**Kick-off: acrylic display case for model cars**

Collectors' dealers want a wall case for 1:64 model cars that are kept in their own small boxes. Buyers want to see every car, keep dust off, and take out any one without disturbing the rest. We plan 2,000 cases a year.

**Contents**
- Twelve boxed cars, long side to the front. The largest box is 110 wide, 50 high and 60 mm deep, and weighs 150 g.
- A fingertip must be able to get under each box.
- No box may make its support sag more than 1 mm.

**Size and mounting**
- At most 300 wide, 400 high and 90 mm deep when closed, and 1.5 kg empty.
- It hangs level on two ISO 7049 ST4.2 pan-head screws (shank 4.2, head 8 mm), which stay in the wall. It must come off them without tools.
- The mounting must hold 90 N downward.
- Expect 400 mm of free wall above the case.

**Front**
- It opens with one hand and stays on the case while a car is taken out. Holding it part open takes no more than 2 N.
- Hung on the wall, it can be left fully open with both hands free.
- It comes off for cleaning without tools, with no more than 5 N.
- When closed, it leaves no gap wider than 1.5 mm.
- Allow for 200 openings a year for ten years, in living rooms.

**Appearance**
- Clear view from the front and both sides. The wall must not show behind the cars, and no hardware may show around them.

**Maker**
- An acrylic fabrication shop. It has no moulding press, and will stock no more than two sheet thicknesses for this product.

## Design

## Twelve boxes inside 300 by 400

The boxes fix the grid. Three columns need 3 × 110 = 330 mm before any walls, which is over the width limit. One column needs 12 × 50 = 600 mm of height. Two columns of six need 220 by 300 mm plus sheet and hand room, so that is the layout.

Each cell is 123.5 wide and 69.5 mm deep. The top row is 55 mm high and the five below it 62 mm: a fingertip is over 10 mm thick, and 55 mm cells would leave it only 7 mm under the box above. The lowest boxes stand on a shelf 12 mm above the bottom plate, as no finger would get under them on the plate itself. That leaves 14 mm under every box.

With the sheet added, the case is 255 wide, 395 high and 82 mm deep. The depth is 9.5 mm for the front and its swing, 69.5 for the cell and 3 for the back.

The boxes weigh 12 × 1.5 = 18 N and the empty case 13.2 N, so the screws carry about 31 N. The 90 N target is almost three times that.

## Two thicknesses of sheet

The frame, back, hoods and front are 3 mm, the shelves and divider 2 mm. The sheet volume is about 1,144 cm³, which at 1.18 g/cm³ gives 1.35 kg. The same areas in 4 mm throughout would weigh 2.0 kg and miss the limit.

For the shelves I take the worst section, through the finger notch, where 53.5 mm of depth is left. I ignore the help of the seam along the back. With I = 53.5 × 2³ / 12 = 35.7 mm⁴ and E = 3,000 MPa, 1.5 N spread over 123.5 mm sags 5FL³/384EI = 0.34 mm.

Twelve short shelves butted against the divider would each need levelling, and would hang on cement alone. Six long shelves, halved into the divider, rest in its slots. The slots are 2.15 mm wide for 2 mm sheet, close enough to draw in thin cement.

## A front with no hinge to see

| Option | For | Against |
|---|---|---|
| Two sliding panes | Stay open anywhere | Track strips top and bottom, grit in the lower track, one column open at a time |
| Side-hung door | Opens fully | Metal hinges and screws show |
| Loose lift-off pane | Simplest | Leaves the case each time a car is taken |
| Top-hung pane on its own ears | No hardware, closes by weight, lifts out | Must be held when part open |

The top-hung pane wins. Its ears are cut in one with it and turn in the side walls. A closed round hole would trap the pane when the sides are cemented, so each side has a notch open upward.

An ear is 3 by 4.6 mm in section. Its diagonal, √(3² + 4.6²) = 5.49 mm, turns in a 5.8 mm round seat with 0.31 mm of play. The notch stays 5.8 mm wide to the top. A mouth narrower than the diagonal could catch an ear that is lifted while part turned.

The pane weighs about 3.4 N. Held level at its lower edge it takes half of that, 1.7 N. In 5 mm sheet it would take 2.8 N.

## Swinging past the top plate

The top plate starts 1 mm behind the shut pane. The pane extends 2 mm above the axis, and that strip swings inward 0.4 mm clear of the plate.

Raised, the pane has almost nothing left between the side walls to guide it. A small horn beside each ear then points down, past the seat, and bears on the side wall. Two reliefs in the top plate let the horns through.

The pane comes to rest against the wall at about 191°, 11° past upright, so it stays there. The top plate's edge would meet it only at 192°, but that degree is just 0.1 mm at the edge, which sheet, cementing and slack on the screws can use up. The edge must go further back, within the 1.5 mm gap allowed, so that on the wall the pane isn't pried against it.

## Shutting and getting hold

The shut pane hangs plumb against a 2 mm nose near the divider's foot. A tab on its lower edge hangs in a notch in the bottom plate, with 1.3 mm open behind it for a fingernail. The tab is 23.4 mm wide in a 25 mm notch; a 20 mm tab would leave 2.5 mm open at each side, and a notch 0.7 mm deeper would leave 2 mm behind it, both over the 1.5 mm allowed.

Each shelf has a notch 32 wide and 16 mm deep under each box. With a 60 mm box pushed right back, 6.5 mm of its underside is exposed.

## Hanging

Two keyholes, 207 mm apart, have 11 mm openings for the 8 mm heads and 5.5 mm slots for the shanks. At 90 N each shank bears 45 / (4.2 × 3) = 3.6 MPa on the back. The loaded weight acts about 40 mm from the wall, so the top pulls off it with 31 × 40 / 372 = 3.3 N, which the screw heads hold.

Bare keyholes would show the screw heads and a little wall in the top row, so a black hood covers each. The heads stand a little over 3 mm, too much for one 3 mm rim. Two rims under a lid clear them, with almost 3 mm to spare for how far the screws are driven. The hoods stand 9 mm into the top row and leave 60.5 mm for the boxes; a case 3 mm shallower would leave only 57.5 mm.

## Pieces and how they are cut

Every piece is flat, so one laser cuts them all. It leaves glossy edges and cuts notches and slots in the same pass, where routed edges would need polishing. The sheet is extruded and ordered to within 0.1 mm; cast sheet varies too much for the slots and seats.

| Piece | No. | Acrylic sheet | What cutting and cementing ask |
|---|---|---|---|
| Back | 1 | black, 3 mm | Slots wider than the sheet is thick |
| Hood rim | 4 | black, 3 mm | Wall 3 mm wide, for cement on both faces |
| Hood lid | 2 | black, 3 mm | Same outline as the rims |
| Bottom | 1 | clear, 3 mm | Rounded corners in the finger notch |
| Side | 2 | clear, 3 mm | Through cuts only, so one part serves both sides; post 3.1 mm wide |
| Top | 1 | clear, 3 mm | Straight, square edges for cement; warning, still to be drawn, engraved by the same laser |
| Divider | 1 | clear, 2 mm | 0.5 mm lead-in at the slots |
| Shelf | 6 | clear, 2 mm | The same slot play and lead-in |
| Cover | 1 | clear, 3 mm | Radii at the roots of ears, horns and tab |

Laser-cut edges hold stress and can craze under solvent, so the pieces are annealed at 80 °C before cementing. The case itself has no bought parts; the two wall screws and their plugs are separate.

## Building it on its back

1. Lay the back in a square jig. Cement two rims and a lid over each keyhole, then the bottom to the back.
2. Stand the divider on the centre line, slots forward.
3. Push in the six shelves from the front, level them on spacer blocks, 12 mm under the lowest and 62 mm under the others, and cement them.
4. Close the two sides up to the shelf ends. Thin cement fills no gaps, so the sides come to the shelves.
5. Cement the top.
6. When the seams have set, lower the cover's ears into the notches to check the fit, then lift it out and pack it beside the case.

## Check against the brief

The keepers, the engraved warning, a hold for the shut pane and a top plate set further back are not yet in the model that follows; they, the tests still open and the buyer's answer on the openings hold up its release.

- **Twelve boxes of 110 × 50 × 60:** met. In the top row the hoods take 9 mm of the 69.5 mm depth, which leaves 60.5 mm. A 50 mm box there passes only about 1 mm under the raised pane, and must keep off the side wall to miss the horn.
- **Fingertip under each box:** met, with 14 mm of height at a notch under each.
- **Sag of 1 mm:** met at first loading, 0.34 mm; creep over years is to be tested.
- **Outside size:** met, 255 × 395 × 82 mm.
- **Mass of 1.5 kg:** met, 1.35 kg.
- **Screws, level, off without tools:** met; the case lifts up and forward.
- **90 N on the mounting:** to be tested. The bearing stress is low, but the cemented seams are also in the load path.
- **One hand, 2 N:** the force is met, 1.7 N with the pane level; opening with one hand depends on the fingernail test below.
- **Staying on while a car is taken out:** missed, for want of a catch.
- **Left open on the wall:** met; the pane needs about 386 mm of the 400 mm above the case as it passes upright.
- **Removal with 5 N:** met, about 3.4 N.
- **Gaps of 1.5 mm:** missed locally. The long gaps are 1 mm or less, but there is an opening of 4.5 by 3.5 mm behind each horn, and the pivot notches are open at the top and the outside. Nothing seals. The tab leaves 1.3 mm at most around it in a plumb case, but once the case's top stands more than 0.2 mm off the wall on its screws, the pane hangs forward past 1.5 mm. Something must hold the shut pane to the nose; a hung case must then show whether the gap stays within 1.5 mm and still lets a fingernail in. Will the buyer accept the other openings?
- **2,000 openings:** to be tested for wear of the ears and seats.
- **Clear view, hidden wall, no hardware around the cars:** met; at the two keyholes in the top row, the black hoods hide the screw heads and the wall.
- **Shop limits:** met, with two thicknesses and no moulding. The cutting and cementing time for 2,000 cases a year is still to be worked out.

Of three weak spots I accept only the second:

- **No catch.** Only weight keeps the cover in. A push up of over 3.4 N lifts it, and after about 7 mm it is out. Each notch needs a keeper over the ear that the cover cannot push out, but a hand can draw out sideways with no more than 5 N; its form is to be worked out.
- **No stay.** Part open, the pane must be held.
- **The stop off the wall.** The top plate's edge is then the only stop, about 5 mm from the axis, with the hand 390 mm away. Each newton at the hand puts about 40 N on each ear. A few newtons at the hand could break an ear or the post in front of it, still to be tested. The open pane can also tip a standing case. Off the wall, the cover must be held or lifted out. A warning engraved on the top plate says to put it in only once the case hangs, and to lift it out before the case comes down.

design.py (build123d, millimetres) builds the pieces and their assembly, and ends with product, the parts list, where each made piece names the folder of its shop programs. Its other words: bodies: what moves as one, the first standing still; joins: how the copies of a body hold; joints: a tree, each at 0 in the pose drawn; holds_by: the pair that keeps a setting, or hand, or load; lifts_off: kept on by its weight, or free to be pulled out; stops: copies that meet at the end of a range; order: each copy with the way it comes from, and how far; show: about six seconds of the product at work; stands: false if it is held, hung or bolted down; mounted: what a wall, door or bench holds; carries: the load of its use; yearly: how many are made in a year; spec: the ratings, loads, sizes and flows of such a product.

FILE: design.py
"""Wall case for twelve 1:64 model cars: cemented acrylic sheet with a swing-up, lift-out cover."""
from math import asin, atan2, degrees, hypot

from build123d import *


# Case
WIDTH, HEIGHT, DEPTH = 255, 395, 82
WALL = 3  # sheet of the frame and the back
GRID = 2  # sheet of the shelves and the divider
PANE = 3  # sheet of the cover; all sheet is extruded, within 0.1 of its thickness
INNER_W = WIDTH - 2 * WALL
INNER_H = HEIGHT - 2 * WALL
FRAME_D = DEPTH - WALL

# Pivot notch, open upward, in the top front corner of each side. It is as wide as its round seat
# all the way up, so an ear that is lifted while it turns cannot wedge
PIVOT_Y, PIVOT_DOWN = 6, 4.5  # from the front and the top; deep enough to keep the raised cover's ears
PIVOT_Z = HEIGHT - PIVOT_DOWN
PIVOT_D = 5.8  # the seat
TOP_SETBACK = 8.5  # the top plate's edge, 1 behind the shut cover
POST_W, POST_R = PIVOT_Y - PIVOT_D / 2, 1
END_STEP = POST_W + PIVOT_D - TOP_SETBACK  # sets the top plate's ends flush with the notches

# Grid
ROWS = 6
SETBACK = 9.5
CELL_W = (INNER_W - GRID) / 2
FINGER_H = 12  # under the lowest shelf, for a fingertip
TOP_CELL_H = 55
CELL_H = (INNER_H - FINGER_H - ROWS * GRID - TOP_CELL_H) / (ROWS - 1)  # leaves as much above a 50 high box
CELL_D = FRAME_D - SETBACK
SHELF_LEVELS = [FINGER_H + row * (CELL_H + GRID) for row in range(ROWS)]  # undersides, above the bottom plate
SLOT_W = GRID + 0.15  # halving slots, close enough to draw in solvent cement
SLOT_L = CELL_D / 2 + 0.1  # past the middle, so that the shelves seat on the back
SLOT_LEAD = 0.5  # chamfer at the slots' mouths
SCOOP_W, SCOOP_D = 32, 16  # finger notch in the middle of each span
SCOOP_X = (CELL_W + GRID) / 2

# Finger notch under the cover, ending 1.3 behind the shut tab
GRIP_W, GRIP_D, GRIP_R = 25, SETBACK - 0.7, 2

# Keyholes, for ISO 7049 ST4.2 pan-head wall screws (shank 4.2, head 8)
KEY_PITCH = 207
KEY_Z = HEIGHT - 33
KEY_D, KEY_SLOT_W, KEY_RISE = 11, 5.5, 10

# Black hoods over the keyholes, each of two rims and a lid
HOOD_X = (-KEY_PITCH / 2, KEY_PITCH / 2)
HOOD_Z = KEY_Z + KEY_RISE / 2
HOOD_W = KEY_D + 2 * WALL

# Cover
GAP = 0.5  # to each side
FOOT_GAP = 1  # to the bottom; 0.8 once the ears have settled in their seats
EAR_L, EAR_H = 3, 4.6  # the ear's diagonal turns in its seat with 0.3 of play
PANE_RISE = 2  # from the pivot to the upper edge, which turns 0.4 clear of the top plate
HORN_W = 3  # a horn over each ear bears on the side while the cover is raised
RELIEF_W, RELIEF_D = 5, 2.5  # in the top plate, where the horns swing through
TAB_W, TAB_L = 23.4, 3.5  # lift tab, in the finger notch and just short of the case's underside
CORNER_R = 1
PANE_W = INNER_W - 2 * GAP
PANE_DROP = PIVOT_Z - WALL - FOOT_GAP  # from the pivot to the lower edge
HORN_X = (PANE_W - HORN_W) / 2

# The cover shuts plumb on a nose of the divider, which keeps the notch open behind the tab
NOSE_L, NOSE_Z = 20, 30  # clear of the lowest shelf's slot
NOSE_D = SETBACK - PIVOT_Y - PANE / 2

# It swings out and up until it leans on the wall, or off the wall on the top plate's edge
BEHIND = TOP_SETBACK - PIVOT_Y
OPEN = 180 + degrees(atan2(BEHIND, PIVOT_DOWN) - asin(PANE / 2 / hypot(BEHIND, PIVOT_DOWN)))

FROM_EDGE = (Align.CENTER, Align.MIN)
FROM_CORNER = (Align.MIN, Align.MIN)


def make_back():
    """Black rear panel with two keyholes."""
    with BuildPart() as back:
        with BuildSketch():
            Rectangle(WIDTH, HEIGHT, align=FROM_EDGE)
            with Locations((-KEY_PITCH / 2, KEY_Z), (KEY_PITCH / 2, KEY_Z)):
                Circle(KEY_D / 2, mode=Mode.SUBTRACT)
                with Locations((0, KEY_RISE / 2)):
                    SlotCenterToCenter(KEY_RISE, KEY_SLOT_W, rotation=90, mode=Mode.SUBTRACT)
        extrude(amount=WALL)
    return back.part


def make_rim():
    """Two of these, stacked around a keyhole, make room for the screw head."""
    with BuildPart() as rim:
        with BuildSketch():
            SlotCenterToCenter(KEY_RISE, HOOD_W, rotation=90)
            SlotCenterToCenter(KEY_RISE, KEY_D, rotation=90, mode=Mode.SUBTRACT)
        extrude(amount=WALL)
    return rim.part


def make_lid():
    """Closes the rims, so that neither the screw head nor the wall shows."""
    with BuildPart() as lid:
        with BuildSketch():
            SlotCenterToCenter(KEY_RISE, HOOD_W, rotation=90)
        extrude(amount=WALL)
    return lid.part


def make_bottom():
    """Closes the case under the lowest shelf, notched so that a fingertip reaches the cover's tab."""
    with BuildPart() as bottom:
        with BuildSketch():
            Rectangle(WIDTH, FRAME_D, align=FROM_EDGE)
            RectangleRounded(GRIP_W, 2 * GRIP_D, GRIP_R, mode=Mode.SUBTRACT)
        extrude(amount=WALL)
    return bottom.part


def make_top():
    """Lies on the sides, behind the pivot notches, with a relief for each horn of the cover."""
    with BuildPart() as top:
        with BuildSketch():
            Rectangle(WIDTH, FRAME_D - TOP_SETBACK, align=FROM_EDGE)
            with Locations((-HORN_X, 0), (HORN_X, 0)):
                Rectangle(RELIEF_W, RELIEF_D, align=FROM_EDGE, mode=Mode.SUBTRACT)
            with GridLocations(WIDTH - WALL, 0, 2, 1):
                Rectangle(WALL, END_STEP, align=FROM_EDGE, mode=Mode.SUBTRACT)
        extrude(amount=WALL)
    return top.part


def make_side():
    """Side wall; the post in front of the pivot notch rises level with the top plate."""
    with BuildPart() as side:
        with BuildSketch() as outline:
            Rectangle(FRAME_D, INNER_H, align=FROM_CORNER)
            Rectangle(POST_W, INNER_H + WALL, align=FROM_CORNER)
            fillet(outline.vertices().group_by(Axis.Y)[-1], POST_R)
            with Locations((PIVOT_Y, PIVOT_Z - WALL)):
                Circle(PIVOT_D / 2, mode=Mode.SUBTRACT)
                Rectangle(PIVOT_D, PIVOT_DOWN, align=FROM_EDGE, mode=Mode.SUBTRACT)
        extrude(amount=WALL)
    return side.part


def make_divider():
    """Centre upright, slotted from the front for the shelves, with the cover's stop near its foot."""
    with BuildPart() as divider:
        with BuildSketch() as outline:
            Rectangle(CELL_D, INNER_H, align=FROM_CORNER)
            with Locations([(0, level) for level in SHELF_LEVELS]):
                Rectangle(SLOT_L, SLOT_W, align=FROM_CORNER, mode=Mode.SUBTRACT)
            chamfer(outline.vertices().group_by(Axis.X)[0].sort_by(Axis.Y)[1:-1], SLOT_LEAD)
            with BuildLine():
                nose = SagittaArc((0, NOSE_Z - NOSE_L / 2), (0, NOSE_Z + NOSE_L / 2), NOSE_D)
                Line(nose @ 1, nose @ 0)
            make_face()
        extrude(amount=GRID)
    return divider.part


def make_shelf():
    """Spans both columns, slotted from the rear for the divider, with a finger notch in each span."""
    with BuildPart() as shelf:
        with BuildSketch() as outline:
            Rectangle(INNER_W, CELL_D, align=FROM_EDGE)
            with Locations((0, CELL_D - SLOT_L)):
                Rectangle(SLOT_W, SLOT_L, align=FROM_EDGE, mode=Mode.SUBTRACT)
            chamfer(outline.vertices().group_by(Axis.Y)[-1].sort_by(Axis.X)[1:-1], SLOT_LEAD)
            radius = (SCOOP_W**2 / 4 + SCOOP_D**2) / (2 * SCOOP_D)
            with Locations((-SCOOP_X, SCOOP_D - radius), (SCOOP_X, SCOOP_D - radius)):
                Circle(radius, mode=Mode.SUBTRACT)
        extrude(amount=GRID)
    return shelf.part


def make_cover():
    """Front pane with an ear and a horn at each top corner and a lift tab; its x axis runs along the ears."""
    with BuildPart() as cover:
        with BuildSketch() as outline:
            with Locations((0, -PANE_DROP)):
                Rectangle(PANE_W, PANE_DROP + PANE_RISE, align=FROM_EDGE)
            with Locations((0, -PANE_DROP - TAB_L)):
                Rectangle(TAB_W, TAB_L, align=FROM_EDGE)
            fillet(outline.vertices().filter_by_position(Axis.Y, -HEIGHT, 0), CORNER_R)
            with Locations((-HORN_X, 0), (HORN_X, 0)):
                Rectangle(HORN_W, PIVOT_DOWN, align=FROM_EDGE)
            with GridLocations(PANE_W + EAR_L, 0, 2, 1):
                Rectangle(EAR_L, EAR_H)
            corners = outline.vertices().filter_by_position(Axis.Y, -PIVOT_D / 2, PIVOT_D / 2)
            fillet(corners.sort_by(Axis.X)[2:-2], GAP)  # roots of the ears and horns
        extrude(amount=PANE)
    return cover.part


if __name__ == "__main__":
    FACING, EDGE_ON = (90, 0, 0), (90, 90, 0)
    side, shelf = make_side(), make_shelf()
    rim, lid = make_rim(), make_lid()
    assembly = Compound(children=[
        Location((0, DEPTH, 0), FACING) * make_back(),  # Back-1
        *[Location((x, y, HOOD_Z), FACING) * rim for x in HOOD_X for y in (FRAME_D, FRAME_D - WALL)],  # Rim
        *[Location((x, FRAME_D - 2 * WALL, HOOD_Z), FACING) * lid for x in HOOD_X],  # Lid
        Location((0, 0, 0)) * make_bottom(),  # Bottom-1
        Location((-WIDTH / 2, 0, WALL), EDGE_ON) * side,  # Side-1
        Location((INNER_W / 2, 0, WALL), EDGE_ON) * side,  # Side-2
        Location((-GRID / 2, SETBACK, WALL), EDGE_ON) * make_divider(),  # Divider-1
        *[Location((0, SETBACK, WALL + level)) * shelf for level in SHELF_LEVELS],  # Shelf
        Location((0, TOP_SETBACK, HEIGHT - WALL)) * make_top(),  # Top-1
        Location((0, PIVOT_Y + PANE / 2, PIVOT_Z), FACING) * make_cover(),  # Cover-1
    ])

SHELVES = [f"Shelf-{row}" for row in range(1, ROWS + 1)]
UPRIGHTS = ["Side-1", "Side-2", "Divider-1"]
PLATES = ["Bottom-1", *SHELVES, "Top-1"]
HOODS = [["Rim-1", "Rim-2", "Lid-1"], ["Rim-3", "Rim-4", "Lid-2"]]  # each from the back forward
CELL_LOAD = 1.5  # newtons: one boxed model

product = {
    "name": "Wall display case for twelve model cars",
    "yearly": 2000,
    "pieces": {
        "Back": {"folder": "back", "material": "acrylic", "finish": "black plastic"},
        "Rim": {"folder": "rim", "material": "acrylic", "finish": "black plastic"},
        "Lid": {"folder": "lid", "material": "acrylic", "finish": "black plastic"},
        "Bottom": {"folder": "bottom", "material": "acrylic", "finish": "clear"},
        "Side": {"folder": "side", "material": "acrylic", "finish": "clear"},
        "Divider": {"folder": "divider", "material": "acrylic", "finish": "clear"},
        "Shelf": {"folder": "shelf", "material": "acrylic", "finish": "clear"},
        "Top": {"folder": "top", "material": "acrylic", "finish": "clear"},
        "Cover": {"folder": "cover", "material": "acrylic", "finish": "clear"},
    },
    "bodies": {"case": ["Back-1", *HOODS[0], *HOODS[1], *UPRIGHTS, *PLATES], "cover": ["Cover-1"]},
    # The seams are solvent-cemented, after the cut pieces are annealed at 80 C
    "joins": [[panel, "Back-1", "glue"] for panel in UPRIGHTS + PLATES]
    + [[plate, upright, "glue"] for plate in PLATES for upright in UPRIGHTS]
    + [[layer, under, "glue"] for hood in HOODS for layer, under in zip(hood, ["Back-1", *hood])],
    # The cover's weight keeps its ears in the notches, and it lifts straight out for cleaning.
    # Hung up, the wall takes the raised cover at 191 degrees, a degree short of the stop.
    # Off the wall the cover leans on the top plate's edge, and its ears bear on the posts.
    "joints": [{"name": "swing", "type": "hinge", "on": "case", "moves": "cover", "at": [0, PIVOT_Y, PIVOT_Z],
                "axis": [-1, 0, 0], "range": [0, OPEN], "holds_by": "hand", "lifts_off": True}],
    "stops": [{"joint": "swing", "at": 0, "between": ["Cover-1", "Divider-1"]},
              {"joint": "swing", "at": OPEN, "between": ["Cover-1", "Top-1"]}],
    "order": [
        {"put": ["Back-1"]},
        *[{"put": list(layer), "from": [0, -1, 0], "travel": 30} for layer in zip(*HOODS)],  # both hoods, layer by layer
        {"put": ["Bottom-1"], "from": [0, -1, 0], "travel": 30},
        {"put": ["Divider-1"], "from": [0, -1, 0], "travel": DEPTH},
        {"put": SHELVES, "from": [0, -1, 0], "travel": DEPTH},  # set level on spacer blocks, FINGER_H and CELL_H high
        {"put": ["Side-1"], "from": [-1, 0, 0], "travel": 30},  # the sides close up to the shelves' ends
        {"put": ["Side-2"], "from": [1, 0, 0], "travel": 30},
        {"put": ["Top-1"], "from": [0, 0, 1], "travel": 30},
        {"put": ["Cover-1"], "from": [0, 0, 1], "travel": HEIGHT},  # its ears drop into the notches
    ],
    "show": [{"move": {"swing": 120}, "seconds": 2.5}, {"move": {"swing": 120}, "seconds": 1},
             {"move": {"swing": 0}, "seconds": 2.5}],
    "carries": [{"on": [floor], "newtons": 2 * CELL_LOAD} for floor in SHELVES],
    "stands": False,
    "mounted": ["Back-1"],  # hangs by its keyholes on two screws that stay in the wall
    "spec": {"size": [WIDTH, DEPTH, HEIGHT], "grams": 1350, "mates": [["Back-1", f"holes {KEY_PITCH}"]]},
}
